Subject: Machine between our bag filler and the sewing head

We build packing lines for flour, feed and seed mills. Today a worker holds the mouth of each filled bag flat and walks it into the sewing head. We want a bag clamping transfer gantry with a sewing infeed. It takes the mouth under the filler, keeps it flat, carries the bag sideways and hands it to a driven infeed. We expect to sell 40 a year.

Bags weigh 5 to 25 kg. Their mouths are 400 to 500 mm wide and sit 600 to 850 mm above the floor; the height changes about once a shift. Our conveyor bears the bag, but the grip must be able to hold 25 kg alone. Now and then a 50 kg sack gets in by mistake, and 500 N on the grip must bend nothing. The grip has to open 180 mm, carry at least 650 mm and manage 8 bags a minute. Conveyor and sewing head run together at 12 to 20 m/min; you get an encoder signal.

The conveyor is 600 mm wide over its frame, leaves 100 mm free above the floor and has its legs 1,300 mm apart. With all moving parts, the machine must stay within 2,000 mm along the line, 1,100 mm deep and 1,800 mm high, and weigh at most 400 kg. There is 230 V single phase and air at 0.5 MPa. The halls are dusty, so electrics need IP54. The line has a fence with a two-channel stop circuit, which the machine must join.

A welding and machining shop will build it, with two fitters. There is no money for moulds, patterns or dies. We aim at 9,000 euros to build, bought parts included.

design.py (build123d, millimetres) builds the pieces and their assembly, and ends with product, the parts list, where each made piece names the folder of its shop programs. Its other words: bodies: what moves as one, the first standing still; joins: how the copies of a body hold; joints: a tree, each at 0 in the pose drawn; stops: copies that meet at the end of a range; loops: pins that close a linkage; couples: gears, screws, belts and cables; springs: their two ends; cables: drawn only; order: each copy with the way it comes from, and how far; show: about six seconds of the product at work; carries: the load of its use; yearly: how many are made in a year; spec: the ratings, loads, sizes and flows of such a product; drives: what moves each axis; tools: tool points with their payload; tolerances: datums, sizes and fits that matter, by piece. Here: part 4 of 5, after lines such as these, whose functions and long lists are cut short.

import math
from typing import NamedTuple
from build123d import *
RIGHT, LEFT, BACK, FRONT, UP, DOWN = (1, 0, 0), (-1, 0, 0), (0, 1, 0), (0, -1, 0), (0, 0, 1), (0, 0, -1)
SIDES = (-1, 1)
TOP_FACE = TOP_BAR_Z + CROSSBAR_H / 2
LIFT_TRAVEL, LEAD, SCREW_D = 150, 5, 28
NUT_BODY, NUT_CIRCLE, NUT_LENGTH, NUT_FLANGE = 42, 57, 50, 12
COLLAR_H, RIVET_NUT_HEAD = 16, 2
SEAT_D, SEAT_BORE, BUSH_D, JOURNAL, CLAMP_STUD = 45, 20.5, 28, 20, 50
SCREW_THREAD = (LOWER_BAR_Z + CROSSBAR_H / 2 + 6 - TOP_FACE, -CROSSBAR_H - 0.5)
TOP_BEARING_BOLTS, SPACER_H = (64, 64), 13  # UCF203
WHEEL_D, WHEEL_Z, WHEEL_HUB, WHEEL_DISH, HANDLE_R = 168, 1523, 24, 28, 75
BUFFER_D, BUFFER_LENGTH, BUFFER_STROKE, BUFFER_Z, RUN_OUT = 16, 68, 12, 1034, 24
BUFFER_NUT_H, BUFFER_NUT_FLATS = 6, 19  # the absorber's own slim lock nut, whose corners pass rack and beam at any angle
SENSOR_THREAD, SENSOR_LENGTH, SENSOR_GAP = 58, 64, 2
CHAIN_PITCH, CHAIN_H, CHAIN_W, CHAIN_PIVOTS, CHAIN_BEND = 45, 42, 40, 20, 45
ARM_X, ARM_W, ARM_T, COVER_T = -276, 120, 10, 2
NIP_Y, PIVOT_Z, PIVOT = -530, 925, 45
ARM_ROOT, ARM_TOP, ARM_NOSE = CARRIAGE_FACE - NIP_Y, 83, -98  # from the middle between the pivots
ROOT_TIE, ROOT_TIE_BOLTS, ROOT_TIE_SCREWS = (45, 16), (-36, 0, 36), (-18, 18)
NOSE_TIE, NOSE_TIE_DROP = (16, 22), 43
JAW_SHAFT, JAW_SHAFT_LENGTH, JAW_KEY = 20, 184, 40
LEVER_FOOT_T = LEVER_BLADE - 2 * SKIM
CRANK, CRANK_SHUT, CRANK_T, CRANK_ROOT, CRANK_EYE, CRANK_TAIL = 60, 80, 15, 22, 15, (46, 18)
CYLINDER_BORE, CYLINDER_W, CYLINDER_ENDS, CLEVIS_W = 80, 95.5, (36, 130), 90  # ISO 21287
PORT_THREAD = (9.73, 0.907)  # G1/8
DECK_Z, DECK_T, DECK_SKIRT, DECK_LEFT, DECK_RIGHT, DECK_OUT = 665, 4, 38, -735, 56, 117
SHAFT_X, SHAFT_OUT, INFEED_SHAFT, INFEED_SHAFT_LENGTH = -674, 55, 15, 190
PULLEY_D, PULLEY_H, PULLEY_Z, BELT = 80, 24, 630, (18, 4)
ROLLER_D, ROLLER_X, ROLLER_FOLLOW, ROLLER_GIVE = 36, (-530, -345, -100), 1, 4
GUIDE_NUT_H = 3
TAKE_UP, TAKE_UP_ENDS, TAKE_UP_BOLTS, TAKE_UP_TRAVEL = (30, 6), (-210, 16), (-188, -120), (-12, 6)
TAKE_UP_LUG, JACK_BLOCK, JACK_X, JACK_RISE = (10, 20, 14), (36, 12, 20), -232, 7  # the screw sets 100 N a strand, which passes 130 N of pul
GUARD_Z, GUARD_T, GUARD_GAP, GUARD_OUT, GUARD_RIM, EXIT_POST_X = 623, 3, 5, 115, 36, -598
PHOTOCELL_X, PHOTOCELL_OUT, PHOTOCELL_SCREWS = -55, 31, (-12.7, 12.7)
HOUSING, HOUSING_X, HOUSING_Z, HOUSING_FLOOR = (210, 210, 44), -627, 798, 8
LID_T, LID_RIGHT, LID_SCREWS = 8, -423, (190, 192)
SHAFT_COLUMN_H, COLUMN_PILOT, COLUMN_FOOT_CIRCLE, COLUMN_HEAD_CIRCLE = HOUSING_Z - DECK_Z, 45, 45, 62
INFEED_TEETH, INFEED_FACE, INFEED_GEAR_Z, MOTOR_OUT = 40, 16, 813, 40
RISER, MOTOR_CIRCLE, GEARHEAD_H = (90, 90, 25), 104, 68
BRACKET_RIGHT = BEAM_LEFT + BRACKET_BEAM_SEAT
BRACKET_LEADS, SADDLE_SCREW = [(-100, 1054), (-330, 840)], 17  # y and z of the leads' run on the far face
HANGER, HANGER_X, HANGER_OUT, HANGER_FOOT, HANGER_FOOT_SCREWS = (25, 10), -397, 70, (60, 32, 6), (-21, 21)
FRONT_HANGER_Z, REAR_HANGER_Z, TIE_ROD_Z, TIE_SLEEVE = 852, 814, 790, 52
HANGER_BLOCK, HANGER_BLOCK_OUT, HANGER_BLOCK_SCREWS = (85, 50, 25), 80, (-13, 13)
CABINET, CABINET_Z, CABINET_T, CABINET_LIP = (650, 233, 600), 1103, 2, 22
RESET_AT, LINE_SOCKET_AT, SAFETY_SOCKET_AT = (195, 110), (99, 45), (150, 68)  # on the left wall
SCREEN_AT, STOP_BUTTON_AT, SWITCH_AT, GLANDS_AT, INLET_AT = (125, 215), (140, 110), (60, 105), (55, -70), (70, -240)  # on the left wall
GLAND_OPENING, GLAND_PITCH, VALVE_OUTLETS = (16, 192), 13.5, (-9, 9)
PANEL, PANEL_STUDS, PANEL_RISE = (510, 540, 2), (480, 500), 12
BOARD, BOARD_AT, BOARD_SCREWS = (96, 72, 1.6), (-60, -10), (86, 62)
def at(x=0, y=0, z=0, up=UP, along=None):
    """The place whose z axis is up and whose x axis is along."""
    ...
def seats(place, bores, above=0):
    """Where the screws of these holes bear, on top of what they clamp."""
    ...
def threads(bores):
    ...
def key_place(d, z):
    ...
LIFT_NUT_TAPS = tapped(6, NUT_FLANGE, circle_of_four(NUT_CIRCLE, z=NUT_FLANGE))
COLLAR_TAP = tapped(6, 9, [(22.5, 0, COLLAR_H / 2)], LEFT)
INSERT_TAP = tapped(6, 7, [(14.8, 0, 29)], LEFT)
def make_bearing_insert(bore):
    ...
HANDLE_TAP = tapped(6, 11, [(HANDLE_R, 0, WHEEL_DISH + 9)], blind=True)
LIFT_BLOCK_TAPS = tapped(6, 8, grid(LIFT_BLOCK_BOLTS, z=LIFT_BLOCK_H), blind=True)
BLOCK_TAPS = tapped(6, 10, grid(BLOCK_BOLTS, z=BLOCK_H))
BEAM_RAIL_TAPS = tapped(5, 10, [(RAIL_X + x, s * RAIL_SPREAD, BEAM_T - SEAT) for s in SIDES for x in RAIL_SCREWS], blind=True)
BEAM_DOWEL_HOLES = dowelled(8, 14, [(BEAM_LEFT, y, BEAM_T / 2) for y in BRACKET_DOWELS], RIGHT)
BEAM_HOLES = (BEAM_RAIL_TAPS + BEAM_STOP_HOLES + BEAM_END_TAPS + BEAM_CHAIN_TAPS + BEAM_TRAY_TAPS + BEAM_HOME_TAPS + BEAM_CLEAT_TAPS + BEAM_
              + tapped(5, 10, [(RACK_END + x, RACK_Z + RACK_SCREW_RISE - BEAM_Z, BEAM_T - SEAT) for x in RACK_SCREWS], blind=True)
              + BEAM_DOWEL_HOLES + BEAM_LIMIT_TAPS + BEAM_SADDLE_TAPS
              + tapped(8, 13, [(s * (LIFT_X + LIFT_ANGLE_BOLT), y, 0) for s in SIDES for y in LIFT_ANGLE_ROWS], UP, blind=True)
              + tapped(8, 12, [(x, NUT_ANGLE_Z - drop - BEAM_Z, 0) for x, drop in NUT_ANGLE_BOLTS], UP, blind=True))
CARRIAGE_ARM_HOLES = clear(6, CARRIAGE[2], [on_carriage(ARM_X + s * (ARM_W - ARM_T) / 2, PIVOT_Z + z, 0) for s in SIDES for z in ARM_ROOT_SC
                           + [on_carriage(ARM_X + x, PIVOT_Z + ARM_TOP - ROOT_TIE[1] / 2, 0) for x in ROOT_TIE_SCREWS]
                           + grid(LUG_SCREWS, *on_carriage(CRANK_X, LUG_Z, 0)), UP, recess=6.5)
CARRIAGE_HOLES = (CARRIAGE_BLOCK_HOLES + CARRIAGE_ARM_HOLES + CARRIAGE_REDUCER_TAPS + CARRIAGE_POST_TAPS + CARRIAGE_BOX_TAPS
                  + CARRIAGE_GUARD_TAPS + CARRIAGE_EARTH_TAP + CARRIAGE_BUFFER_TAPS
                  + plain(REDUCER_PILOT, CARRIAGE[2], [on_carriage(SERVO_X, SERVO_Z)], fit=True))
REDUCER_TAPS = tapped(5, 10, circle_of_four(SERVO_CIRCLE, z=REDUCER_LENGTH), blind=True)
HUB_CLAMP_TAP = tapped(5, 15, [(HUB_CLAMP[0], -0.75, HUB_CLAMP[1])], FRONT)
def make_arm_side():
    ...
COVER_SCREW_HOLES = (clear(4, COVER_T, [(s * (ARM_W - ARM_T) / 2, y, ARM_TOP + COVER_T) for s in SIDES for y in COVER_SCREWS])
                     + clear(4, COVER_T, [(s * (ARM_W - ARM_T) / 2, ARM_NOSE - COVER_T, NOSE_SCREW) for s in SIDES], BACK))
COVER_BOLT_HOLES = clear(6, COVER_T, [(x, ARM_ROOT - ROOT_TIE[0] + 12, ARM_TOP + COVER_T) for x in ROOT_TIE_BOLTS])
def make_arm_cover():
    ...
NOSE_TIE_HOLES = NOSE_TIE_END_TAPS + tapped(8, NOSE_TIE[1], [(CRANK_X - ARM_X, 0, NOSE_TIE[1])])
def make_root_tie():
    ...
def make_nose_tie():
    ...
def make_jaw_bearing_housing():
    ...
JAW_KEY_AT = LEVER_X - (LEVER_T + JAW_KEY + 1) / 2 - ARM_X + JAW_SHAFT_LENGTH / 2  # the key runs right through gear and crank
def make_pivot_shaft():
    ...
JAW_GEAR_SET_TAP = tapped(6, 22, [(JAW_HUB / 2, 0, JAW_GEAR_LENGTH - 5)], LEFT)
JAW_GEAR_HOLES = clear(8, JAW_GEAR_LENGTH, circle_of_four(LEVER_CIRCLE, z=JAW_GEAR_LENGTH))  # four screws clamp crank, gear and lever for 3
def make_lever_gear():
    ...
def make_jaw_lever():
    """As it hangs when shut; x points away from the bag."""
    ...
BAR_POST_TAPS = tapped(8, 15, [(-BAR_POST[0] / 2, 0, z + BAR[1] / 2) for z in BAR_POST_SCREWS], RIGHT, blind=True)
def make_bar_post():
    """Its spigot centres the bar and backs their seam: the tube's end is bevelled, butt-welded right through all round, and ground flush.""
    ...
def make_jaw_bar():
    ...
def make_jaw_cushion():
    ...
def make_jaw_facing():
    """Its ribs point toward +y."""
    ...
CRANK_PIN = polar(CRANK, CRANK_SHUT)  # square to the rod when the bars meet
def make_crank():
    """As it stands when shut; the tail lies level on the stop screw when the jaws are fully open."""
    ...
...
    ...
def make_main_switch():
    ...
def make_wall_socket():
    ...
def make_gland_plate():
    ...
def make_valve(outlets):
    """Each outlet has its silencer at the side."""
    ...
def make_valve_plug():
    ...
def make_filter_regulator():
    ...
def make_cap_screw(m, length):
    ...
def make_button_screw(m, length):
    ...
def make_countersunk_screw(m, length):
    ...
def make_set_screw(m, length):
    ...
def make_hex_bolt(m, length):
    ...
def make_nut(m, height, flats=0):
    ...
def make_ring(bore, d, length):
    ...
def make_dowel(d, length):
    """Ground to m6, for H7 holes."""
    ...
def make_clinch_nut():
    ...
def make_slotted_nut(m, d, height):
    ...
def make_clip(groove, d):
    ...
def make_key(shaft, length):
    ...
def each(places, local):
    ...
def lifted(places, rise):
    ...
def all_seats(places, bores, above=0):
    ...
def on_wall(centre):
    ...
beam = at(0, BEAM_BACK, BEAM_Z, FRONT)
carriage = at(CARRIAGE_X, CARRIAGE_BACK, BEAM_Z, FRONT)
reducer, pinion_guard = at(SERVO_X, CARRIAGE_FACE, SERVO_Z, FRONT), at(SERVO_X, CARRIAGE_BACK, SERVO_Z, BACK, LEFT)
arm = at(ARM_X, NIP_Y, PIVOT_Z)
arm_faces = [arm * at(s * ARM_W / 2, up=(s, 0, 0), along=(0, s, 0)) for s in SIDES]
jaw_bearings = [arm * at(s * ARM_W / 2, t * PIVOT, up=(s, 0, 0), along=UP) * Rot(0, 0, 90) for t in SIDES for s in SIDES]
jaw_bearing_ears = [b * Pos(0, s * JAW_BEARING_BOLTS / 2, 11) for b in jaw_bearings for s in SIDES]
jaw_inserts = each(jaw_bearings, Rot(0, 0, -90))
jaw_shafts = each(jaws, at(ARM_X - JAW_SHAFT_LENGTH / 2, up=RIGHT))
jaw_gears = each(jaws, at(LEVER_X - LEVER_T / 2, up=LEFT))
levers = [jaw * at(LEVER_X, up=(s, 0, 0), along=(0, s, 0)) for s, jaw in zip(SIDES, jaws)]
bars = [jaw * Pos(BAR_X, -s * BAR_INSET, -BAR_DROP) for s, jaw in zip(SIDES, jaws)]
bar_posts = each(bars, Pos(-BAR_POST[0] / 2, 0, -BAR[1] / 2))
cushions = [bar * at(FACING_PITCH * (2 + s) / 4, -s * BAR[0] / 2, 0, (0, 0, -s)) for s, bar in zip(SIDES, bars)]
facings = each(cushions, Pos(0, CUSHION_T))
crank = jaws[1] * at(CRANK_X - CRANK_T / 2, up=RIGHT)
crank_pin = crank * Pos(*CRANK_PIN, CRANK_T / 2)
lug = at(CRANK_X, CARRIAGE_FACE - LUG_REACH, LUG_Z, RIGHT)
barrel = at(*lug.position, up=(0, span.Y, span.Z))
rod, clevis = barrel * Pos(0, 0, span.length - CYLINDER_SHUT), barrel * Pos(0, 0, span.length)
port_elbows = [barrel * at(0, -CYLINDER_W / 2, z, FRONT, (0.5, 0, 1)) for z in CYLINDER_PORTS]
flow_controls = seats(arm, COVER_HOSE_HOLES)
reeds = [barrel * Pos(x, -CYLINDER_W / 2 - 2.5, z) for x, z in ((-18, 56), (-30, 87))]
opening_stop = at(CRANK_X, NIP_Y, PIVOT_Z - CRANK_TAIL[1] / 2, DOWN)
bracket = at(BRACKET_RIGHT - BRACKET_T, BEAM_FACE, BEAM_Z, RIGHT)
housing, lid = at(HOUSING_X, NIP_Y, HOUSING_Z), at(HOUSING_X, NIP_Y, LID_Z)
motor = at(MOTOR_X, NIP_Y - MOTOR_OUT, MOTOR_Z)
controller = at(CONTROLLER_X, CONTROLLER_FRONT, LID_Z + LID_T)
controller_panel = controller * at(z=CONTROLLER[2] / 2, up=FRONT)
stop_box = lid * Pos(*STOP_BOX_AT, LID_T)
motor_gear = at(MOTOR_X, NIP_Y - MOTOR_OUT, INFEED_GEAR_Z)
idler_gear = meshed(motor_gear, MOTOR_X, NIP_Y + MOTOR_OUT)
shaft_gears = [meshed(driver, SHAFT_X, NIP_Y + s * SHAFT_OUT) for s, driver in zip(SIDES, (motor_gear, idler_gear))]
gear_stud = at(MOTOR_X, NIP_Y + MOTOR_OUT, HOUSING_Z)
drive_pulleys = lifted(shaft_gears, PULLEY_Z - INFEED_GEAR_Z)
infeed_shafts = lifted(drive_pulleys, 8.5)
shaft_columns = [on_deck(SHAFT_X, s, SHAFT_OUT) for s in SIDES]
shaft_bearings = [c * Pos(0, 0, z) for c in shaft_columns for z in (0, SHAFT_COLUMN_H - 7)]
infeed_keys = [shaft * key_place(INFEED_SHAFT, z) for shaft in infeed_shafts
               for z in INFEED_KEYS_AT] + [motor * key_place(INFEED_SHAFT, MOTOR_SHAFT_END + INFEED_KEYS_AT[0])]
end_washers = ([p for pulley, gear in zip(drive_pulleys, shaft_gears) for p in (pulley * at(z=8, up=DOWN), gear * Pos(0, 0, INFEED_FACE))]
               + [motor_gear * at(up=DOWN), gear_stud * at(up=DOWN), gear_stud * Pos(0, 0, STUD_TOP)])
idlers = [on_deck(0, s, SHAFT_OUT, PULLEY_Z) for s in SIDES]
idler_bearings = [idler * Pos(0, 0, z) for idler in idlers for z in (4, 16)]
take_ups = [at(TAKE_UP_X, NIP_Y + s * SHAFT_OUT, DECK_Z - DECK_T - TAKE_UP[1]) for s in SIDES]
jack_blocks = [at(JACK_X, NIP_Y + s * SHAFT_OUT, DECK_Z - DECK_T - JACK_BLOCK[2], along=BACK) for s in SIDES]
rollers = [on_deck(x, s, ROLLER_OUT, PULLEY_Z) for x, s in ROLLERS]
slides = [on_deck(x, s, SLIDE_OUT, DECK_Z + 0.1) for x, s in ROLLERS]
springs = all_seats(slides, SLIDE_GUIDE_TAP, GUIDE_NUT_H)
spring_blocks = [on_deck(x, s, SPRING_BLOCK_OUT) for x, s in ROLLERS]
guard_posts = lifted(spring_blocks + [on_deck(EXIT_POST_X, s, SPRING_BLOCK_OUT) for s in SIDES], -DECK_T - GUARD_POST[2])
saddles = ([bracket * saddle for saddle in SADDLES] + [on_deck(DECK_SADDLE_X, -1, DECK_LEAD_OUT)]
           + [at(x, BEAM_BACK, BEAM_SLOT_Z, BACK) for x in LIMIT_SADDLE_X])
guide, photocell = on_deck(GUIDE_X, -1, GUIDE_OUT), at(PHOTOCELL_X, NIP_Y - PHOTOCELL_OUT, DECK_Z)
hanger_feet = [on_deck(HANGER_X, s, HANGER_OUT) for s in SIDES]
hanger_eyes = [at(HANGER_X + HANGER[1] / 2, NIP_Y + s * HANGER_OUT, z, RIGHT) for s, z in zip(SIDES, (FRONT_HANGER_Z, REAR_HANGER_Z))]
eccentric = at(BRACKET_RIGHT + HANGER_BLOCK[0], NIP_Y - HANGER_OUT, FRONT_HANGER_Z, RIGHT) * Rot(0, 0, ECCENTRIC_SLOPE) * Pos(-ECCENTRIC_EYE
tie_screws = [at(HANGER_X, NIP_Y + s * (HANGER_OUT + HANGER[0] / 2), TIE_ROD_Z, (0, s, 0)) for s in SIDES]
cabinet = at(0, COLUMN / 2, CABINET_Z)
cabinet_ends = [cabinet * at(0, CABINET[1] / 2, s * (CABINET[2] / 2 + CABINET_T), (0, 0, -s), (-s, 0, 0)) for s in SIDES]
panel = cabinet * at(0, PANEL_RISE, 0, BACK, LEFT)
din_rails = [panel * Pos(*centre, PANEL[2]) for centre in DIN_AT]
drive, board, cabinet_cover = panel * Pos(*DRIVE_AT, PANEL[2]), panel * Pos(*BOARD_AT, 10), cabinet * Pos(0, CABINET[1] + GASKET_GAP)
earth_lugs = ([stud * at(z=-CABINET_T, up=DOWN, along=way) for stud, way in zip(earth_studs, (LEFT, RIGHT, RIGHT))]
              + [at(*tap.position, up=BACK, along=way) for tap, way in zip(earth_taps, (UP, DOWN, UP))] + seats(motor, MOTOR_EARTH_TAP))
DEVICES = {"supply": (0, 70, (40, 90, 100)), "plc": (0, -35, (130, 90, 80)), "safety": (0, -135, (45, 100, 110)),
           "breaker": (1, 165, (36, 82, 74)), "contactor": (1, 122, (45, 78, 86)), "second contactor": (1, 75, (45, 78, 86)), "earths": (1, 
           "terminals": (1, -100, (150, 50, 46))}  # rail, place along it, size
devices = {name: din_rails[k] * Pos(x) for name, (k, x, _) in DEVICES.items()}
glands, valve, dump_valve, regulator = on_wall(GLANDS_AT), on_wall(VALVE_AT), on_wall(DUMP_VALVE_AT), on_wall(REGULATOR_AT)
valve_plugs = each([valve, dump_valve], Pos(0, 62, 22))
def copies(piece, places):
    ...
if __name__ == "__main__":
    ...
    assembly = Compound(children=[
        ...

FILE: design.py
        *copies(make_cap_screw(5, 16), seats(reducer, REDUCER_TAPS, 8)),  # Servo screw
        *copies(make_arm_side(), [arm * at(s * (ARM_W - ARM_T) / 2, up=RIGHT) for s in SIDES]),  # Arm side
        arm * Pos(0, ARM_ROOT - ROOT_TIE[0] / 2, ARM_TOP - ROOT_TIE[1]) * make_root_tie(),  # Root tie
        arm * Pos(0, 0, -NOSE_TIE_DROP - NOSE_TIE[1] / 2) * make_nose_tie(),  # Nose tie
        *copies(make_cap_screw(8, 20), each(arm_faces, Pos(0, -NOSE_TIE_DROP))),  # Nose tie screw
        opening_stop * Pos(0, 0, 60) * make_hex_bolt(8, 60),  # Opening stop screw
        opening_stop * Pos(0, 0, NOSE_TIE_DROP + (NOSE_TIE[1] - CRANK_TAIL[1]) / 2) * make_nut(8, 6.8),  # Opening stop nut
        lug * make_cylinder_lug(),  # Cylinder lug
        *copies(make_cap_screw(6, 20), seats(carriage, CARRIAGE_ARM_HOLES)),  # Arm screw
        arm * make_arm_cover(),  # Arm cover
        *copies(make_button_screw(4, 8), seats(arm, COVER_SCREW_HOLES)),  # Arm cover screw
        *copies(make_hex_bolt(6, 12), seats(arm, COVER_BOLT_HOLES)),  # Arm cover bolt
        *copies(make_jaw_bearing_housing(), jaw_bearings),  # Pivot bearing housing
        *copies(make_bearing_insert(JAW_SHAFT), jaw_inserts),  # Pivot bearing insert
        *copies(make_set_screw(6, 6), all_seats(jaw_inserts, INSERT_TAP, 1.19)),  # Pivot bearing set screw
        *copies(make_ring(10.5, 20, 2), jaw_bearing_ears),  # Pivot bearing washer
        *copies(make_hex_bolt(10, 22), lifted(jaw_bearing_ears, 2)),  # Pivot bearing bolt
        *copies(make_pivot_shaft(), jaw_shafts),  # Pivot shaft
        *copies(make_key(JAW_SHAFT, JAW_KEY), each(jaw_shafts, key_place(JAW_SHAFT, JAW_KEY_AT))),  # Pivot key
        *copies(make_lever_gear(), jaw_gears),  # Lever gear

        *copies(make_set_screw(6, 20), all_seats(jaw_gears, JAW_GEAR_SET_TAP, -1.5)),  # Hub set screw
        crank * make_crank(),  # Crank
        crank * Pos(*CRANK_PIN) * make_ring(16, 18.04, CRANK_T),  # Crank bush
        *copies(make_jaw_lever(), levers),  # Jaw lever
        *copies(make_cap_screw(8, 40), seats(jaw_gears[0], JAW_GEAR_HOLES)),  # Lever screw
        *copies(make_cap_screw(8, 55), seats(jaw_gears[1], JAW_GEAR_HOLES, CRANK_T)),  # Crank screw
        *copies(make_bar_post(), bar_posts),  # Bar post
        *copies(make_cap_screw(8, 35), all_seats(bar_posts, BAR_POST_TAPS, LEVER_FOOT_T)),  # Bar screw
        *copies(make_jaw_bar(), bars),  # Jaw bar
        *copies(make_jaw_cushion(), cushions),  # Jaw cushion
        *copies(make_jaw_facing(), facings),  # Jaw facing
        barrel * make_cylinder_barrel(),  # Cylinder barrel
        rod * make_cylinder_rod(),  # Cylinder rod
        *copies(make_reed_switch(), reeds),  # Reed switch
        *copies(make_port_elbow(), port_elbows),  # Port elbow
        *copies(make_flow_control(), flow_controls),  # Flow control
        *copies(make_nut(14, 4), lifted(flow_controls, -COVER_T - 4)),  # Flow control nut
        clevis * Pos(0, 0, -72) * make_nut(16, 8),  # Rod nut
        clevis * make_rod_clevis(),  # Rod clevis
        crank_pin * Pos(0, 0, 16) * make_clevis_pin(16, 15.2, 32),  # Rod pin
        crank_pin * Pos(0, 0, -17.15) * make_clip(15.2, 21),  # Rod pin circlip
        lug * Pos(0, 0, CLEVIS_W / 2) * make_clevis_pin(16, 15.2, CLEVIS_W),  # Cylinder pin
        lug * Pos(0, 0, -CLEVIS_W / 2 - 1.15) * make_clip(15.2, 21),  # Cylinder pin circlip
        bracket * make_infeed_bracket(),  # Infeed bracket
        *copies(make_cap_screw(8, 30), seats(bracket, BRACKET_BEAM_HOLES)),  # Bracket screw
        *copies(make_dowel(8, 24), seats(beam, BEAM_DOWEL_HOLES, -12) + seats(housing, HOUSING_DOWEL_HOLES, -12)),  # Bracket dowel
        *copies(make_cable_saddle(), saddles),  # Cable saddle
        *copies(make_cap_screw(4, 16), each(saddles, Pos(0, SADDLE_SCREW, 10))),  # Cable saddle screw
        housing * make_gear_housing(),  # Gear housing
        seats(housing, GREASE_TAP)[0] * make_cap_screw(8, 10),  # Grease plug
        *copies(make_cap_screw(8, 30), seats(bracket, BRACKET_HOUSING_HOLES)),  # Housing screw
        lid * make_housing_lid(),  # Housing lid
        *copies(make_cap_screw(5, 16), seats(housing, HOUSING_LID_TAPS, LID_T)),  # Lid screw
        *copies(make_dowel(6, 16), seats(housing, HOUSING_LID_DOWEL_HOLES, -9) + seats(lid, LID_RISER_DOWEL_HOLES, -LID_T)),  # Lid dowel
        stop_box * make_stop_box(),  # Infeed stop button
        *copies(make_cap_screw(4, 16), seats(stop_box, STOP_BOX_HOLES)),  # Stop box screw
        motor * Pos(0, 0, -RISER[2]) * make_motor_riser(),  # Motor riser
        motor * make_infeed_motor(),  # Infeed motor
        motor * make_infeed_motor_output(),  # Infeed motor output
        *copies(make_cap_screw(6, 90), seats(lid, LID_MOTOR_TAPS, RISER[2] + GEARHEAD_H - 11)),  # Motor screw
        controller * make_controller_case(),  # Controller case
        controller_panel * make_controller_panel(),  # Controller panel
        controller_panel * Pos(2, -21, 4) * make_controller_knob(),  # Controller knob
        *copies(make_cap_screw(4, 16), seats(lid, LID_CONTROLLER_HOLES)),  # Controller screw
        *copies(make_infeed_gear(), shaft_gears + [motor_gear]),  # Infeed gear
        idler_gear * make_idler_gear(),  # Idler gear
        idler_gear * make_ring(INFEED_SHAFT, 18.03, INFEED_FACE),  # Idler gear bush
        gear_stud * make_gear_stud(),  # Gear stud
        *copies(make_key(INFEED_SHAFT, INFEED_KEY), infeed_keys),  # Infeed key
        *copies(make_ring(5.3, 22, 1.5), end_washers),  # End washer
        *copies(make_button_screw(5, 10), lifted(end_washers, 1.5)),  # End screw
        shaft_columns[0] * make_front_shaft_column(),  # Front shaft column
        shaft_columns[1] * make_rear_shaft_column(),  # Rear shaft column
        *copies(make_cap_screw(6, 20), all_seats(shaft_columns, SHAFT_COLUMN_HEAD_TAPS, HOUSING_FLOOR)),  # Shaft column screw
        *copies(make_infeed_shaft(), infeed_shafts),  # Infeed shaft
        *copies(make_ring(15, 21.4, 11), shaft_bearings),  # Shaft bearing inner ring
        *copies(make_ring(22, 35, 11), shaft_bearings),  # Shaft bearing outer ring
        *copies(make_shaft_spacer(), [c * Pos(0, 0, z) for c in shaft_columns for z in (-11, SHAFT_COLUMN_H + 4)]),  # Shaft spacer
        *copies(make_drive_pulley(), drive_pulleys),  # Drive pulley
        at(0, NIP_Y, DECK_Z) * make_front_deck(),  # Front deck
        at(0, NIP_Y, DECK_Z) * make_rear_deck(),  # Rear deck
        *copies(make_cap_screw(5, 12), all_seats(shaft_columns, SHAFT_COLUMN_FOOT_TAPS, DECK_T)),  # Deck screw
        *copies(make_take_up_bar(), take_ups),  # Take up bar
        *copies(make_take_up_lug(), each(take_ups, Pos((TAKE_UP_LUG[0] - TAKE_UP_SIZE[0]) / 2, 0, -TAKE_UP_LUG[2]))),  # Take up lug
        *copies(make_jack_block(), jack_blocks),  # Jack block
        *copies(make_hex_bolt(6, 45), all_seats(jack_blocks, JACK_TAP, 45 + JACK_X - JACK_BLOCK[1] / 2 - TAKE_UP_ENDS[0])),  # Jack screw
        *copies(make_nut(6, 5.2), all_seats(jack_blocks, JACK_TAP)),  # Jack locknut
        *copies(make_button_screw(5, 12), all_seats(jack_blocks, JACK_BLOCK_HEAD_TAPS, DECK_T)),  # Jack block screw
        *copies(make_ring(6.4, 12, 1.6), all_seats(take_ups, TAKE_UP_TAPS, DECK_T)),  # Take up washer
        *copies(make_hex_bolt(6, 12), all_seats(take_ups, TAKE_UP_TAPS, DECK_T + 1.6)),  # Take up bolt
        *copies(make_idler_axle(), idlers),  # Idler axle
        *copies(make_countersunk_screw(6, 16), all_seats(take_ups, TAKE_UP_AXLE_HOLE)),  # Idler axle screw
        *copies(make_ring(12, 17.1, 8), idler_bearings),  # Idler bearing inner ring
        *copies(make_ring(17.7, 28, 8), idler_bearings),  # Idler bearing outer ring
        *copies(make_idler_spacer(), lifted(idlers, 12)),  # Idler spacer
        *copies(make_ring(12.1, 17, 1), lifted(idlers, PULLEY_H)),  # Idler shim
        *copies(make_idler_pulley(), idlers),  # Idler pulley
        *copies(make_infeed_belt(), [at(0, NIP_Y, PULLEY_Z + PULLEY_H / 2, (0, 0, s)) for s in SIDES]),  # Infeed belt
        *copies(make_pressure_roller(), rollers),  # Pressure roller
        *copies(make_roller_axle(), rollers),  # Roller axle
        *copies(make_clip(8, 16), lifted(rollers, -1.25)),  # Roller clip
        *copies(make_roller_slide(), slides),  # Roller slide
        *copies(make_hex_bolt(6, 20), all_seats(slides, SLIDE_AXLE_HOLE)),  # Roller bolt
        *copies(make_roller_spring(), springs[:2] + springs[3:5]),  # Roller spring
        *copies(make_entry_spring(), springs[2::3]),  # Entry spring
        *copies(make_nut(6, GUIDE_NUT_H), all_seats(slides, SLIDE_GUIDE_TAP)),  # Spring guide locknut
        *copies(make_hex_bolt(6, 55), all_seats(spring_blocks, SPRING_BLOCK_GUIDE_HOLE, ROLLER_FOLLOW)),  # Spring guide bolt
        *copies(make_spring_block(), spring_blocks),  # Spring block
        *copies(make_cap_screw(5, 25), all_seats(spring_blocks, SPRING_BLOCK_FOOT_HOLES)),  # Spring block screw
        *copies(make_guard_post(), guard_posts),  # Guard post
        *copies(make_button_screw(5, 12), all_seats(guard_posts[-2:], GUARD_POST_HEAD_TAPS, DECK_T)),  # Guard post screw
        at(0, NIP_Y, GUARD_Z) * make_front_belt_guard(),  # Front belt guard
        at(0, NIP_Y, GUARD_Z) * make_rear_belt_guard(),  # Rear belt guard
        *copies(make_button_screw(5, 10), all_seats(guard_posts, GUARD_POST_FOOT_TAP, GUARD_T)),  # Belt guard screw
        guide * make_entry_guide(),  # Entry guide
        *copies(make_cap_screw(3, 12), seats(guide, GUIDE_HOLES)),  # Entry guide screw
        photocell * make_photocell(),  # Photocell
        *copies(make_cap_screw(3, 16), [photocell * Pos(x, 0, 11) for x in PHOTOCELL_SCREWS]),  # Photocell screw
        *copies(make_hanger_foot(), hanger_feet),  # Hanger foot
        *copies(make_hex_bolt(6, 16), all_seats(hanger_feet, HANGER_FOOT_HOLES)),  # Hanger foot bolt
        *copies(make_nut(6, 5.2), all_seats(hanger_feet, HANGER_FOOT_HOLES, -HANGER_FOOT[2] - DECK_T - 5.2)),  # Hanger foot nut
        hanger_feet[0] * Pos(0, 0, HANGER_FOOT[2]) * make_front_hanger(),  # Front hanger
        hanger_feet[1] * Pos(0, 0, HANGER_FOOT[2]) * make_rear_hanger(),  # Rear hanger
        at(BRACKET_RIGHT + HANGER_BLOCK[0] / 2, NIP_Y - HANGER_BLOCK_OUT, HANGER_BLOCK_Z) * make_hanger_block(),  # Hanger block
        eccentric * make_hanger_eccentric(),  # Hanger eccentric
        seats(eccentric, ECCENTRIC_SCREW_HOLE)[0] * make_cap_screw(6, 25),  # Eccentric screw
        at(BRACKET_RIGHT, NIP_Y + HANGER_OUT, REAR_HANGER_Z, RIGHT) * make_hanger_standoff(),  # Hanger standoff
        *copies(make_countersunk_screw(6, 30), seats(bracket, BRACKET_HANGER_HOLES)),  # Hanger block screw
        *copies(make_ring(6.4, 12, 1.6), hanger_eyes),  # Hanger washer
        *copies(make_hex_bolt(6, 20), lifted(hanger_eyes, 1.6)),  # Hanger bolt
        at(HANGER_X, NIP_Y - HANGER_OUT + HANGER[0] / 2, TIE_ROD_Z, BACK) * make_tie_sleeve(),  # Tie sleeve
        tie_screws[0] * make_cap_screw(5, 35),  # Short tie screw
        tie_screws[1] * make_cap_screw(5, 100),  # Long tie screw
        tie_screws[0] * at(z=-HANGER[0] - TIE_SLEEVE, up=DOWN) * make_nut(5, 4.7),  # Tie locknut
        cabinet * make_cabinet_shell(),  # Cabinet shell
        *copies(make_cabinet_end(), cabinet_ends),  # Cabinet end
        *copies(make_clinch_nut(), each(all_seats(cabinet_ends, CABINET_END_HOLES), at(z=-CABINET_T, up=DOWN))),  # Cabinet end nut
        cabinet * at(0, CABINET[1], 0, BACK) * make_cabinet_gasket(),  # Cabinet gasket
        *copies(make_ring(6.4, 17, 3), seats(cabinet, CABINET_BOLT_HOLES)),  # Cabinet washer
        *copies(make_hex_bolt(6, 12), seats(cabinet, CABINET_BOLT_HOLES, 3)),  # Cabinet bolt
        *copies(make_clinch_nut(), each(seats(cabinet, CABINET_NUT_HOLES), at(z=-CABINET_T, up=DOWN))),  # Cabinet nut
        *copies(make_clinch_nut(), each(seats(panel, PANEL_RAIL_HOLES + PANEL_DRIVE_HOLES), at(z=-PANEL[2], up=DOWN))),  # Panel nut
        cabinet_cover * make_cabinet_cover(),  # Cabinet cover
        *copies(make_button_screw(4, 10), seats(cabinet_cover, CABINET_COVER_HOLES)),  # Cabinet cover screw
        *copies(make_ring(5, 7.1, PANEL_RISE), seats(panel, PANEL_STUD_HOLES, -PANEL_RISE - PANEL[2])),  # Panel standoff
        panel * make_mounting_panel(),  # Mounting panel
        *copies(make_cap_screw(5, 10), seats(panel, PANEL_STUD_HOLES)),  # Panel screw
        *copies(make_din_rail(), din_rails),  # DIN rail
        *copies(make_button_screw(4, 8), seats(panel, PANEL_RAIL_HOLES, 1)),  # DIN rail screw
        drive * make_servo_drive(),  # Servo drive
        *copies(make_button_screw(4, 10), seats(panel, PANEL_DRIVE_HOLES, 4)),  # Servo drive screw
        *copies(make_ring(0, 5, 12), lifted(earth_lugs[:3], -CABINET_T)),  # Earth stud
        *copies(make_earth_lug(), earth_lugs),  # Earth lug
        *copies(make_ring(5.3, 10, 0.6), lifted(earth_lugs, 0.8)),  # Earth lock washer
        *copies(make_nut(5, 4.7), lifted(earth_lugs[:3], 1.4)),  # Earth nut
        *copies(make_cap_screw(5, 10), lifted(earth_lugs[3:], 1.4)),  # Earth screw
        devices["earths"] * make_din_device(*DEVICES["earths"][2]),  # Earth terminals
        devices["supply"] * make_din_device(*DEVICES["supply"][2]),  # Power supply
        devices["plc"] * make_din_device(*DEVICES["plc"][2]),  # PLC
        devices["safety"] * make_din_device(*DEVICES["safety"][2]),  # Safety relay
        devices["breaker"] * make_din_device(*DEVICES["breaker"][2]),  # Circuit breaker
        *copies(make_din_device(*DEVICES["contactor"][2]), [devices["contactor"], devices["second contactor"]]),  # Contactor
        devices["terminals"] * make_din_device(*DEVICES["terminals"][2]),  # Terminal strip
        *copies(make_ring(3, 4.2, 10), seats(board, BOARD_HOLES, -10 - BOARD[2])),  # Board standoff
        board * make_relay_board(),  # Relay board
        *copies(make_cap_screw(3, 8), seats(board, BOARD_HOLES)),  # Board screw
        on_wall(SCREEN_AT) * make_touch_screen(),  # Touch screen
        on_wall(STOP_BUTTON_AT) * make_stop_button(),  # Emergency stop button
        on_wall(STOP_BUTTON_AT) * Pos(0, 0, -CABINET_T - 7) * make_slotted_nut(22, 30, 7),  # Stop button nut
        on_wall(RESET_AT) * make_reset_button(),  # Reset button
        on_wall(RESET_AT) * Pos(0, 0, -CABINET_T - 7) * make_slotted_nut(22, 30, 7),  # Reset button nut
        on_wall(SWITCH_AT) * make_main_switch(),  # Main switch
        on_wall(INLET_AT) * make_wall_socket(),  # Mains inlet
        on_wall(LINE_SOCKET_AT) * make_wall_socket(),  # Line socket
        on_wall(SAFETY_SOCKET_AT) * make_wall_socket(),  # Safety socket
        glands * make_gland_plate(),  # Cable gland plate
        regulator * make_filter_regulator(),  # Filter regulator
        *copies(make_button_screw(4, 10), seats(cabinet, CABINET_FITTING_HOLES, 4)),  # Wall fitting screw
        valve * make_valve(VALVE_OUTLETS),  # Solenoid valve
        valve_plugs[0] * make_valve_plug(),  # Valve plug
        dump_valve * make_valve([0]),  # Dump valve
        valve_plugs[1] * make_valve_plug(),  # Dump valve plug
        *copies(make_cap_screw(4, 30), seats(cabinet, CABINET_VALVE_HOLES, 22)),  # Valve screw
    ])


# ---------------------------------------------------------------- The product

BEIGE, SILVER, ANODISED, BLACK = "#c6c5b4 paint", "#b9bdc1 paint", "aluminium", "blackened steel"
STEEL, SHEET, C45, FREE_CUTTING, ALUMINIUM = "mild steel S235", "steel DC01", "steel C45", "free-cutting steel 11SMnPb30", "aluminium 6061-T6"


def made(material, finish, *names):
    return {name: {"folder": name.lower().replace(" ", "_"), "material": material, "finish": finish} for name in names}


def standard(size, *names):
    return {name: {"bought": size, "finish": "steel" if "BEARING" in size else "zinc steel"} for name in names}


def unit(name, material, finish, grams, threads=()):
    return {"bought": name, "material": material, "finish": finish, "grams": grams, **({"threads": list(threads)} if threads else {})}


def thread(d, pitch, z0, z1, male=True):
    return {"male": male, "d": d, "pitch": pitch, "from": [0, 0, z0], "to": [0, 0, z1]}


def n(name, first, last=None):
    """The names of copies first to last, or of the first so many."""
    return [f"{name}-{k}" for k in (range(first, last + 1) if last else range(1, first + 1))]


def the(*names, k=1):
    """The names of the k-th copy of each piece."""
    return [f"{name}-{k}" for name in names]


def each_of(count, *names):
    return [copy for name in names for copy in n(name, count)]


def pair(name, k):
    return n(name, 2 * k - 1, 2 * k)


def put(names, way=None, travel=60):
    return {"put": [names] if isinstance(names, str) else names, **({"from": list(way), "travel": travel} if way else {})}


def put_by(names, *moves):
    return {"put": names, "path": moves}


def group(name, *steps):
    return {"group": name, "steps": list(steps)}


def point(place, x=0, y=0, z=0):
    return [round(v, 3) for v in (place * Pos(x, y, z)).position]


def way_of(place, way=UP):
    return [round(v, 6) for v in (place * Pos(*way)).position - place.position]


def hinge(name, on, place, axis=UP, moves=None, **more):
    return {"name": name, "type": "hinge", "on": on, "moves": moves or name, "at": point(place), "axis": list(axis), **more}


LEAD_SCREW = "lead screw Tr28x5 with machined ends and flanged bronze nut"
LIFT_GUIDE, TRANSFER_GUIDE = "profile rail HGR25 x 800 with HGH25CA blocks", "profile rail HGR20 x 1094 with HGW20CC blocks"
SERVO, REDUCER = "AC servo motor 60 frame 400 W 1.27 N m 3000 rpm with 17-bit encoder", "planetary reducer 80 frame 10:1"
CYLINDER = "compact air cylinder ISO 21287 80 bore x 40 stroke, rod extended by 100, with rear clevis and two reed switches"
SHOCK_ABSORBER, FLOW_CONTROL = "hydraulic shock absorber M16x1.5, 12 stroke, 40 J", "bulkhead one-way flow control M14x1 for 8 mm tube"
RESET_BUTTON = "push button 22 mm, one make contact 24 V"
GEAR_MOTOR, SPEED_CONTROL = "right-angle gear motor 230 V 90 W 15:1 IP54 with tachogenerator and thermal cut-out", "motor speed controller 230 V 90 W"
VALVE = "5/2 solenoid valve G1/4, 24 V 3 W, with plug, fittings and silencers"
DUMP_VALVE = "3/2 soft-start and dump solenoid valve G1/4, normally closed, 24 V 3 W, with plug, fittings and silencer"
CHAIN, STOP_BUTTON = "cable chain 34 x 26, 45 pitch, R59", "emergency stop button 22 mm, two break contacts 24 V"

PIECES = {
    **made(STEEL, BEIGE, "Base side", "Base member", "Foot member", "Short tie", "Long tie", "Base tie", "Foot plate", "Left column", "Right column", "Gusset",
           "Lower crossbar", "Top crossbar", "Crossbar plate", "Lift angle", "Nut bracket", "Beam", "Chain tray", "Carriage plate", "Chain post", "Chain shelf",
           "Arm side", "Jaw lever", "Bar post", "Jaw bar", "Infeed bracket", "Rail pad"),
    **made(SHEET, "steel", "Crossbar shim"),
    **made(SHEET, BEIGE, "Column cap", "Sensor bracket", "Pinion guard", "Arm cover", "Cabinet shell", "Cabinet end", "Cabinet cover"),
    **made(SHEET, SILVER, "Front belt guard", "Rear belt guard"),
    **made(STEEL, SILVER, "Front deck", "Rear deck", "Hanger foot", "Front hanger", "Rear hanger"),
    **made(STEEL, "zinc steel", "Buffer post", "Root tie", "Nose tie", "Cylinder lug", "Take up bar", "Roller slide", "Spring block", "Guard post",
           "Buffer holder", "Limit plate", "Take up lug", "Jack block"),
    **made(FREE_CUTTING, "zinc steel", "Thrust seat", "Bearing spacer", "Hanger standoff", "Shaft spacer", "Idler spacer", "Roller axle"),
    **made(FREE_CUTTING, BLACK, "Hanger eccentric", "Tie sleeve", "Idler axle"),
    **made(C45, BLACK, "Pinion", "Lever gear", "Crank", "Infeed gear", "Idler gear"),
    **made(C45, "steel", "Rack", "Pivot shaft", "Infeed shaft", "Gear stud"),
    **made(ALUMINIUM, ANODISED, "Gear housing", "Housing lid", "Motor riser", "Front shaft column", "Rear shaft column", "Drive pulley", "Idler pulley",
           "Entry guide", "Hanger block"),
    **made("phosphor bronze", "bronze", "Foot bush"),
    **made("acetal (POM)", "white plastic", "Pressure roller"),
    **made("spring steel", BLACK, "Roller spring", "Entry spring"),
    **made("galvanised steel DX51D", "zinc steel", "Mounting panel"),
    **made("FR4", "green plastic", "Relay board"),
    **standard("ISO4017 M12x35", "Foot bolt"), **standard("ISO7089 M12", "Foot washer"),
    **standard("ISO4017 M10x45", "Top bearing bolt"), **standard("ISO4017 M10x22", "Pivot bearing bolt"),
    **standard("ISO7089 M10", "Handwheel washer", "Top bearing washer", "Pivot bearing washer"), **standard("ISO4032 M10", "Handwheel nut"),
    **standard("ISO4017 M8x60", "Opening stop screw"), **standard("ISO4032 M8", "Opening stop nut"),
    **standard("ISO4017 M6x12", "Arm cover bolt", "Take up bolt", "Cabinet bolt"), **standard("ISO7089 M6", "Take up washer", "Crossbar washer", "Hanger washer"),
    **standard("ISO4017 M6x16", "Hanger foot bolt"), **standard("ISO4032 M6", "Hanger foot nut", "Jack locknut"), **standard("ISO4035 M6", "Spring guide locknut"),
    **standard("ISO4017 M6x20", "Roller bolt", "Hanger bolt", "Crossbar bolt"), **standard("ISO4017 M6x55", "Spring guide bolt"),
    **standard("ISO4762 M8x30", "Buffer post screw", "Bracket screw", "Housing screw"), **standard("ISO4762 M8x35", "Bar screw"),
    **standard("ISO4762 M8x40", "Lever screw"), **standard("ISO4762 M8x55", "Crank screw"), "Grease plug": {"bought": "ISO4762 M8x10", "finish": BLACK},
    **standard("ISO2338 8x24", "Bracket dowel"), **standard("ISO2338 6x16", "Lid dowel"), **standard("ISO4026 M8x16", "Levelling screw"),
    **standard("ISO4017 M6x45", "Jack screw"), **standard("ISO7380 M5x12", "Jack block screw", "Guard post screw"),
    **standard("ISO4762 M8x20", "Nose tie screw", "Beam bolt"),
    **standard("ISO4762 M6x90", "Motor screw"), **standard("ISO4762 M6x25", "Lift rail screw", "Eccentric screw", "Buffer holder screw"),
    **standard("ISO4762 M6x20", "Nut flange screw", "Arm screw", "Chain post screw", "Reducer screw", "Shaft column screw"),
    **standard("ISO4762 M6x16", "Lift block screw", "Carriage screw"),
    **standard("ISO4762 M5x100", "Long tie screw"), **standard("ISO4762 M5x35", "Short tie screw"), **standard("ISO4762 M5x20", "Rack screw"),
    **standard("ISO4762 M5x16", "Transfer rail screw", "Servo screw", "Lid screw"), **standard("ISO4762 M5x25", "Spring block screw"),
    **standard("ISO4762 M5x12", "Deck screw", "Hub clamp screw", "Limit plate screw"), **standard("ISO4762 M5x10", "Earth screw", "Panel screw"),
    **standard("ISO4762 M4x30", "Valve screw"), **standard("ISO4762 M4x25", "Sensor box screw"),
    **standard("ISO4762 M4x16", "Fixed end screw", "Controller screw", "Cable saddle screw", "Stop box screw"),
    **standard("ISO4762 M3x12", "Entry guide screw"), **standard("ISO4762 M4x10", "Sensor bracket screw", "Cable clamp screw", "Moving end screw"),
    **standard("ISO4762 M3x16", "Photocell screw"), **standard("ISO4762 M3x8", "Board screw"),
    **standard("ISO7380 M6x10", "Column cap screw"), **standard("ISO7380 M5x10", "End screw", "Belt guard screw"),
    **standard("ISO7380 M4x8", "Arm cover screw", "DIN rail screw", "Pinion guard screw"),
    **standard("ISO7380 M4x10", "Servo drive screw", "Wall fitting screw", "Cabinet cover screw"),
    **standard("CLINCH M4", "Cabinet nut", "Cabinet end nut", "Panel nut"),
    **standard("ISO10642 M4x12", "Tray screw"), **standard("ISO10642 M6x16", "Idler axle screw"), **standard("ISO10642 M6x30", "Hanger block screw"),
    **standard("ISO4026 M6x6", "Top bearing set screw", "Pivot bearing set screw"),
    **standard("ISO4026 M6x8", "Collar set screw", "Pinion set screw"), **standard("ISO4026 M6x20", "Hub set screw"),
    **standard("ISO4035 M12x1", "Sensor nut"), **standard("ISO4035 M16x1.5", "Rod nut"), **standard("DIN6799 8", "Roller clip"),
    **standard("STANDOFF M5x12", "Panel standoff"), **standard("STANDOFF M3x10", "Board standoff"), **standard("STUD M5x12", "Earth stud"),
    **standard("ISO4032 M5", "Earth nut", "Tie locknut"),
    **standard("BEARING 6202", "Shaft bearing inner ring", "Shaft bearing outer ring"),
    **standard("BEARING 6001", "Idler bearing inner ring", "Idler bearing outer ring"),
    "Foot nut": unit("weld nut DIN 929 M12", STEEL, BEIGE, 14, [thread(12, 1.75, 0, 10, False)]),
    "Rivet nut": unit("blind rivet nut M10, flat head, grip 3.5 to 6", "steel", "zinc steel", 11, [thread(10, 1.5, -7, -18, False)]),
    "Clamp knob": unit("star knob 50 with M8 x 50 stud and brass tip", "steel", "black plastic", 50, [thread(8, 1.25, 2, CLAMP_STUD)]),
    "Cabinet washer": unit("heavy washer DIN 7349 6.4 x 17 x 3", "steel", "zinc steel", 4.6),
    "Cabinet gasket": unit("self-adhesive EPDM foam sealing strip 18 x 3", "foam", "black rubber", 20),
    "Thrust bearing housing ring": unit("thrust ball bearing 51104", "steel", "steel", 26),
    "Thrust bearing shaft ring": unit("thrust ball bearing 51104", "steel", "steel", 14),
    "Screw locknut": unit("slotted locknut KM4, M20x1", "steel", BLACK, 19, [thread(20, 1, 0, 6, False)]),
    "Top bearing housing": unit("flange bearing UCF203", "cast iron", "#2f4a6e paint", 540),
    "Top bearing insert": unit("flange bearing UCF203", "steel", "steel", 100, threads(INSERT_TAP)),
    "Lift screw": unit(LEAD_SCREW, "steel", BLACK, 3350, [thread(SCREW_D, LEAD, *SCREW_THREAD), thread(20, 1, -1, SPACER_H),
                                                          thread(10, 1.5, WHEEL_Z + WHEEL_HUB - 1 - TOP_FACE, WHEEL_Z + WHEEL_HUB + 13 - TOP_FACE)]),
    "Lift nut": unit(LEAD_SCREW, "bronze", "bronze", 600, threads(LIFT_NUT_TAPS) + [thread(SCREW_D, LEAD, 0, NUT_LENGTH, False)]),

    "Stop collar": unit("round nut Tr28x5, 45 x 16, with a radial M6 hole", "steel", BLACK, 130,
                        threads(COLLAR_TAP) + [thread(SCREW_D, LEAD, 0, COLLAR_H, False)]),
    "Handwheel": unit("dished handwheel 168, bore 14 with keyway", "cast iron", "chrome", 1200, threads(HANDLE_TAP)),
    "Handwheel handle": unit("machine handle 14 x 39, M6", "steel", "chrome", 35, [thread(6, 1, 0, -9)]),
    "Handwheel key": unit("parallel key DIN 6885 A 5x5x14", "steel", "steel", 2.5),
    "Infeed key": unit("parallel key DIN 6885 A 5x5x12", "steel", "steel", 2.2),
    "Pinion key": unit("parallel key DIN 6885 A 6x6x28", "steel", "steel", 7.5),
    "Pivot key": unit("parallel key DIN 6885 A 6x6x40", "steel", "steel", 11),
    "Lift rail": unit(LIFT_GUIDE, "steel", "#55565a paint", 2570),
    "Lift block": unit(LIFT_GUIDE, "steel", BLACK, 510, threads(LIFT_BLOCK_TAPS)),
    "Transfer rail": unit(TRANSFER_GUIDE, "steel", "#55565a paint", 2420),
    "Transfer block": unit(TRANSFER_GUIDE, "steel", BLACK, 400, threads(BLOCK_TAPS)),
    "Buffer": unit(SHOCK_ABSORBER, "steel", BLACK, 75, [thread(BUFFER_D, 1.5, 0, -BUFFER_LENGTH)]),
    "Buffer plunger": unit(SHOCK_ABSORBER, "steel", "chrome", 5),
    "Buffer nut": unit("lock nut M16x1.5 for a shock absorber, 19 flats x 6", "steel", "zinc steel", 5, [thread(BUFFER_D, 1.5, 0, BUFFER_NUT_H, False)]),
    "Proximity sensor": unit("inductive proximity switch M12x1, flush, 4 mm range, 24 V", "brass", "chrome", 30, [thread(12, 1, 0, SENSOR_THREAD)]),
    "Cable clamp": unit("split cable clamp, 11 ways", "PA6", "black plastic", 25),
    "Chain fixed end": unit(CHAIN, "PA6-GF30", "#23252d plastic", 30),
    "Chain moving end": unit(CHAIN, "PA6-GF30", "#23252d plastic", 30),
    "Chain link": unit(CHAIN, "PA6-GF30", "#23252d plastic", 36),
    "Chain pin": unit(CHAIN, "acetal (POM)", "#e6dc4a plastic", 1.2),
    "Sensor box": unit("sensor junction box, two M8 sockets, 24 V", "PA6", "black plastic", 40),
    "Reducer case": unit(REDUCER, "steel", "#1c1d20 paint", 1650, threads(REDUCER_TAPS)),
    "Reducer output": unit(REDUCER, "steel", "steel", 300),
    "Reducer input": unit(REDUCER, "steel", "steel", 150, threads(HUB_CLAMP_TAP)),
    "Servo stator": unit(SERVO, "aluminium", "#1c1d20 paint", 800),
    "Servo rotor": unit(SERVO, "steel", "steel", 380),
    "Servo encoder": unit(SERVO, "PA6", "#4b566c plastic", 110),
    "Pivot bearing housing": unit("flange bearing UCFL204", "cast iron", "#aaa896 paint", 380),
    "Pivot bearing insert": unit("flange bearing UCFL204", "steel", BLACK, 90, threads(INSERT_TAP)),
    "Jaw facing": unit("ribbed polyurethane strip 30 x 568, 8 mm pitch", "TPU", "#e4dbb4 plastic", 80),
    "Jaw cushion": unit("closed-cell sponge rubber strip 30 x 8 x 568, 15 kPa at 25%", "foam", "#c6c5b4 plastic", 18),
    "Cylinder barrel": unit(CYLINDER, "aluminium", "aluminium", 1750, threads(CYLINDER_PORT_TAPS)),
    "Cylinder rod": unit(CYLINDER, "steel", "chrome", 740, [thread(16, 1.5, *ROD_THREAD)]),
    "Reed switch": unit(CYLINDER, "PA6", "black plastic", 3),
    "Port elbow": unit("push-in elbow G1/8 for 8 mm tube", "brass", "chrome", 18, [thread(*PORT_THREAD, 0, -6)]),
    "Flow control": unit(FLOW_CONTROL, "brass", "chrome", 40, [thread(14, 1, 0, -16)]),
    "Flow control nut": unit(FLOW_CONTROL, "brass", "chrome", 3, [thread(14, 1, 0, 4, False)]),
    "Rod clevis": unit("rod clevis ISO 8140 M16x1.5", "steel", "zinc steel", 280, [thread(16, 1.5, -64, -32, False)]),
    "Crank bush": unit("PTFE-lined wrapped bush 16 x 18 x 15", "steel", "bronze", 6),
    "Rod pin": unit("clevis pin 16 x 36 with groove", "steel", "zinc steel", 62),
    "Rod pin circlip": unit("circlip DIN 471 16", "spring steel", BLACK, 1),
    "Cylinder pin": unit("clevis pin 16 x 94 with groove", "steel", "zinc steel", 152),
    "Cylinder pin circlip": unit("circlip DIN 471 16", "spring steel", BLACK, 1),
    "Infeed motor": unit(GEAR_MOTOR, "aluminium", "#272b36 paint", 4100, threads(MOTOR_EARTH_TAP)),
    "Infeed motor output": unit(GEAR_MOTOR, "steel", "steel", 650, threads(MOTOR_SHAFT_TAP)),
    "Controller case": unit(SPEED_CONTROL, "ABS", "#a9a9a4 plastic", 380, threads(CONTROLLER_TAPS)),
    "Controller panel": unit(SPEED_CONTROL, "ABS", "white plastic", 30),
    "Controller knob": unit(SPEED_CONTROL, "ABS", "black plastic", 4),
    "Idler gear bush": unit("sintered bronze bush 15 x 18 x 16", "sintered bronze", "bronze", 9),
    "End washer": unit("shaft end washer 5.3 x 22 x 1.5", "steel", "zinc steel", 4),
    "Idler shim": unit("shim washer 12 x 17 x 1", "steel", "steel", 1),
    "Infeed belt": unit("endless flat belt 18 x 4 x 1630, polyester cord, soft grip face", "rubber NBR", "black rubber", 140),
    "Photocell": unit("diffuse photoelectric sensor 24 V", "PBT-GF30", "black plastic", 15),
    "DIN rail": unit("DIN rail EN 60715 35 x 7.5 x 400", "steel", "zinc steel", 147),
    "Servo drive": unit("servo drive 230 V 400 W, 2.8 A, 8.5 A peak, with safe torque off", "PC", "dark grey plastic", 900),
    "Power supply": unit("DIN rail power supply 230 V to 24 V 60 W", "PC", "light grey plastic", 330),
    "PLC": unit("programmable controller 24 V, 14 inputs, 10 outputs with pulse train", "PC", "dark grey plastic", 450),
    "Safety relay": unit("two-channel safety relay 24 V with monitored reset, instant and 0.2 s delayed contacts", "PC", "yellow plastic", 320),
    "Circuit breaker": unit("two-pole circuit breaker 230 V C10", "PA6", "white plastic", 220),
    "Main switch": unit("lockable two-pole main switch 230 V 20 A", "PA6", "yellow plastic", 130),
    "Earth terminals": unit("earth terminal block for DIN rail, 14 points", "PA6", "#9bb82c plastic", 120),
    "Contactor": unit("contactor 230 V 9 A with mirror contact, coil 24 V", "PA6", "light grey plastic", 350),
    "Terminal strip": unit("multi-level terminal strip, 15 ways, 230 V 20 A, with supply bridges", "PA6", "grey plastic", 150),
    "Touch screen": unit("touch screen 4.3 inch, 24 V 5 W", "PC", "dark grey plastic", 300),
    "Emergency stop button": unit(STOP_BUTTON, "PA6", "red plastic", 55, [thread(22, 1, 0, -14)]),
    "Stop button nut": unit(STOP_BUTTON, "PA6", "black plastic", 3, [thread(22, 1, 0, 7, False)]),
    "Infeed stop button": unit(STOP_BUTTON + ", in a box with gland", "PC", "red plastic", 150),
    "Reset button": unit(RESET_BUTTON, "PA6", "blue plastic", 35, [thread(22, 1, 0, -14)]),
    "Reset button nut": unit(RESET_BUTTON, "PA6", "black plastic", 3, [thread(22, 1, 0, 7, False)]),
    "Line socket": unit("keyed flange socket, 12 poles, 24 V", "PA6", "black plastic", 35),
    "Safety socket": unit("keyed flange socket, 8 poles, 24 V", "PA6", "yellow plastic", 35),
    "Mains inlet": unit("mains inlet connector 230 V 16 A", "PA6", "blue plastic", 35),
    "Cable gland plate": unit("cable gland plate with strain relief, 14 ways", "PA6", "black plastic", 50),
    "Filter regulator": unit("filter regulator G1/4 with gauge, 5 bar", "aluminium", "light grey paint", 300),
    "Solenoid valve": unit(VALVE, "aluminium", "aluminium", 230),
    "Valve plug": unit(VALVE, "PA6", "black plastic", 15),
    "Dump valve": unit(DUMP_VALVE, "aluminium", "aluminium", 210),
    "Dump valve plug": unit(DUMP_VALVE, "PA6", "black plastic", 15),
    "Cable saddle": unit("cable saddle for two leads, M4", "PA6", "black plastic", 3),
    "Earth lug": unit("ring cable lug M5 for 2.5 mm2", "copper", "zinc steel", 1.5),
    "Earth lock washer": unit("toothed lock washer DIN 6798 A 5.3", "spring steel", "zinc steel", 0.3),
}
for name, bores in (("Beam", BEAM_HOLES), ("Carriage plate", CARRIAGE_HOLES), ("Nose tie", NOSE_TIE_HOLES), ("Tie sleeve", TIE_SLEEVE_TAPS)):
    PIECES[name]["threads"] = threads(bores)

CHAIN_BODIES = ["lift"] + [f"chain link {k}" for k in range(1, CHAIN_PIVOTS)]
ENDS = ((1, "front"), (2, "rear"))
HUB_SCREWS = ("Lever screw", "Crank screw")


def jaw_copies(k):
    return (the("Pivot shaft", "Pivot key", "Lever gear", "Hub set screw", "Jaw lever", "Bar post", "Jaw bar", "Jaw cushion", "Jaw facing", k=k)
            + n(HUB_SCREWS[k - 1], 4) + pair("Bar screw", k) + pair("Pivot bearing insert", k) + pair("Pivot bearing set screw", k))


BEAM_COPIES = [
    *the("Beam", "Lift nut", "Nut bracket", "Rack", "Sensor bracket", "Cable clamp", "Chain tray", "Chain fixed end"),
    *each_of(2, "Lift angle", "Transfer rail", "Buffer post", "Limit plate", "Sensor bracket screw", "Cable clamp screw", "Chain pin", "Fixed end screw"),
    *each_of(3, "Proximity sensor", "Tray screw"),
    *each_of(4, "Lift block", "Nut flange screw", "Rack screw", "Sensor nut", "Buffer post screw", "Limit plate screw"),
    *n("Beam bolt", 10), *n("Lift block screw", 16), *n("Transfer rail screw", len(BEAM_RAIL_TAPS)), *the("Earth lug", "Earth lock washer", k=5), "Earth screw-2",
]
INFEED_COPIES = [
    *the("Infeed bracket", "Gear housing", "Housing lid", "Motor riser", "Infeed motor", "Controller case", "Controller panel", "Controller knob", "Gear stud",
         "Front shaft column", "Rear shaft column", "Front deck", "Rear deck", "Entry guide", "Photocell", "Front hanger", "Rear hanger", "Hanger block",
         "Hanger eccentric", "Eccentric screw", "Hanger standoff", "Tie sleeve", "Short tie screw", "Long tie screw", "Tie locknut", "Front belt guard",
         "Rear belt guard", "Grease plug", "Infeed stop button"),
    *the("Earth lug", "Earth lock washer", k=7), "Earth screw-4",
    *each_of(2, "Controller screw", "Take up bar", "Idler axle", "Idler axle screw", "Idler spacer", "Idler shim", "Infeed belt", "Entry guide screw",
             "Photocell screw", "Hanger foot", "Hanger washer", "Hanger bolt", "Take up lug", "Jack block", "Jack screw", "Jack locknut", "Stop box screw"),
    *each_of(3, "Housing screw", "Hanger block screw"), *each_of(5, "Cable saddle", "Cable saddle screw"),
    *each_of(4, "Bracket screw", "Lid screw", "Motor screw", "Shaft bearing outer ring", "Take up washer", "Take up bolt", "Idler bearing inner ring",
             "Hanger foot bolt", "Hanger foot nut", "Bracket dowel", "Lid dowel", "Jack block screw", "Guard post screw"),
    *n("Spring block", 6), *n("Roller spring", 4), *n("Entry spring", 2), *each_of(8, "Guard post", "Belt guard screw", "Shaft column screw", "Deck screw"),
    *n("Spring block screw", 12), *n("End washer", 6, 7), *n("End screw", 6, 7),
]
CARRIAGE_COPIES = [
    *the("Carriage plate", "Chain moving end", "Chain post", "Chain shelf", "Sensor box", "Reducer case", "Servo stator", "Servo encoder", "Root tie",
         "Nose tie", "Opening stop screw", "Opening stop nut", "Cylinder lug", "Arm cover", "Cylinder pin", "Cylinder pin circlip", "Pinion guard"),
    *each_of(2, "Moving end screw", "Chain post screw", "Sensor box screw", "Arm side", "Nose tie screw", "Pinion guard screw", "Flow control",
             "Flow control nut", "Buffer", "Buffer plunger", "Buffer nut"),
    *the("Earth lug", "Earth lock washer", k=6), "Earth screw-3", *n("Pivot bearing washer", 8),
    *each_of(4, "Transfer block", "Reducer screw", "Servo screw", "Pivot bearing housing"), *n("Arm cover screw", 8),
    *n("Carriage screw", 16), *n("Arm screw", 12), *n("Arm cover bolt", 3), *n("Pivot bearing bolt", 8), "Buffer holder-1", *n("Buffer holder screw", 3),
]

BODIES = {
    "frame": the("Base side"),
    "handwheel": the("Lift screw", "Thrust bearing shaft ring", "Top bearing insert", "Top bearing set screw", "Handwheel", "Handwheel key", "Handwheel washer",
                     "Handwheel nut", "Handwheel handle")
    + each_of(2, "Screw locknut", "Stop collar", "Collar set screw"),
    "height clamp": the("Clamp knob"),
    "lift": BEAM_COPIES + INFEED_COPIES,
    "carriage": CARRIAGE_COPIES,
    "pinion": the("Pinion", "Pinion key", "Pinion set screw", "Reducer output"),
    "servo rotor": the("Servo rotor", "Reducer input", "Hub clamp screw"),
    "front jaw": jaw_copies(1),
    "rear jaw": jaw_copies(2) + ["Crank-1", "Crank bush-1"],
    "cylinder": the("Cylinder barrel") + n("Reed switch", 2) + n("Port elbow", 2),
    "piston": the("Cylinder rod", "Rod nut", "Rod clevis", "Rod pin", "Rod pin circlip"),
    "infeed drive": ["Infeed motor output-1", "Infeed gear-3"] + the("Infeed key", "End washer", "End screw", k=5),
    "idler gear": the("Idler gear", "Idler gear bush"),
    **{f"{end} pulley": the("Infeed shaft", "Infeed gear", "Drive pulley", k=k)
       + [c for name in ("Infeed key", "End washer", "End screw", "Shaft spacer", "Shaft bearing inner ring") for c in pair(name, k)]
       for k, end in ENDS},
    **{f"{end} idler": the("Idler pulley", k=k) + pair("Idler bearing outer ring", k) for k, end in ENDS},
    **{f"roller slide {k}": the("Roller slide", "Roller axle", "Roller clip", "Roller bolt", "Spring guide bolt", "Spring guide locknut", k=k) for k in range(1, 7)},
    **{f"roller {k}": the("Pressure roller", k=k) for k in range(1, 7)},
    **{CHAIN_BODIES[k]: the("Chain link", k=k) + pair("Chain pin", k + 1) for k in range(1, CHAIN_PIVOTS)},
}

MEMBERS = n("Base member", 3) + n("Foot member", 2) + ["Base member-4"]
TIE_COPIES = the("Short tie", "Long tie") + n("Base tie", 5)
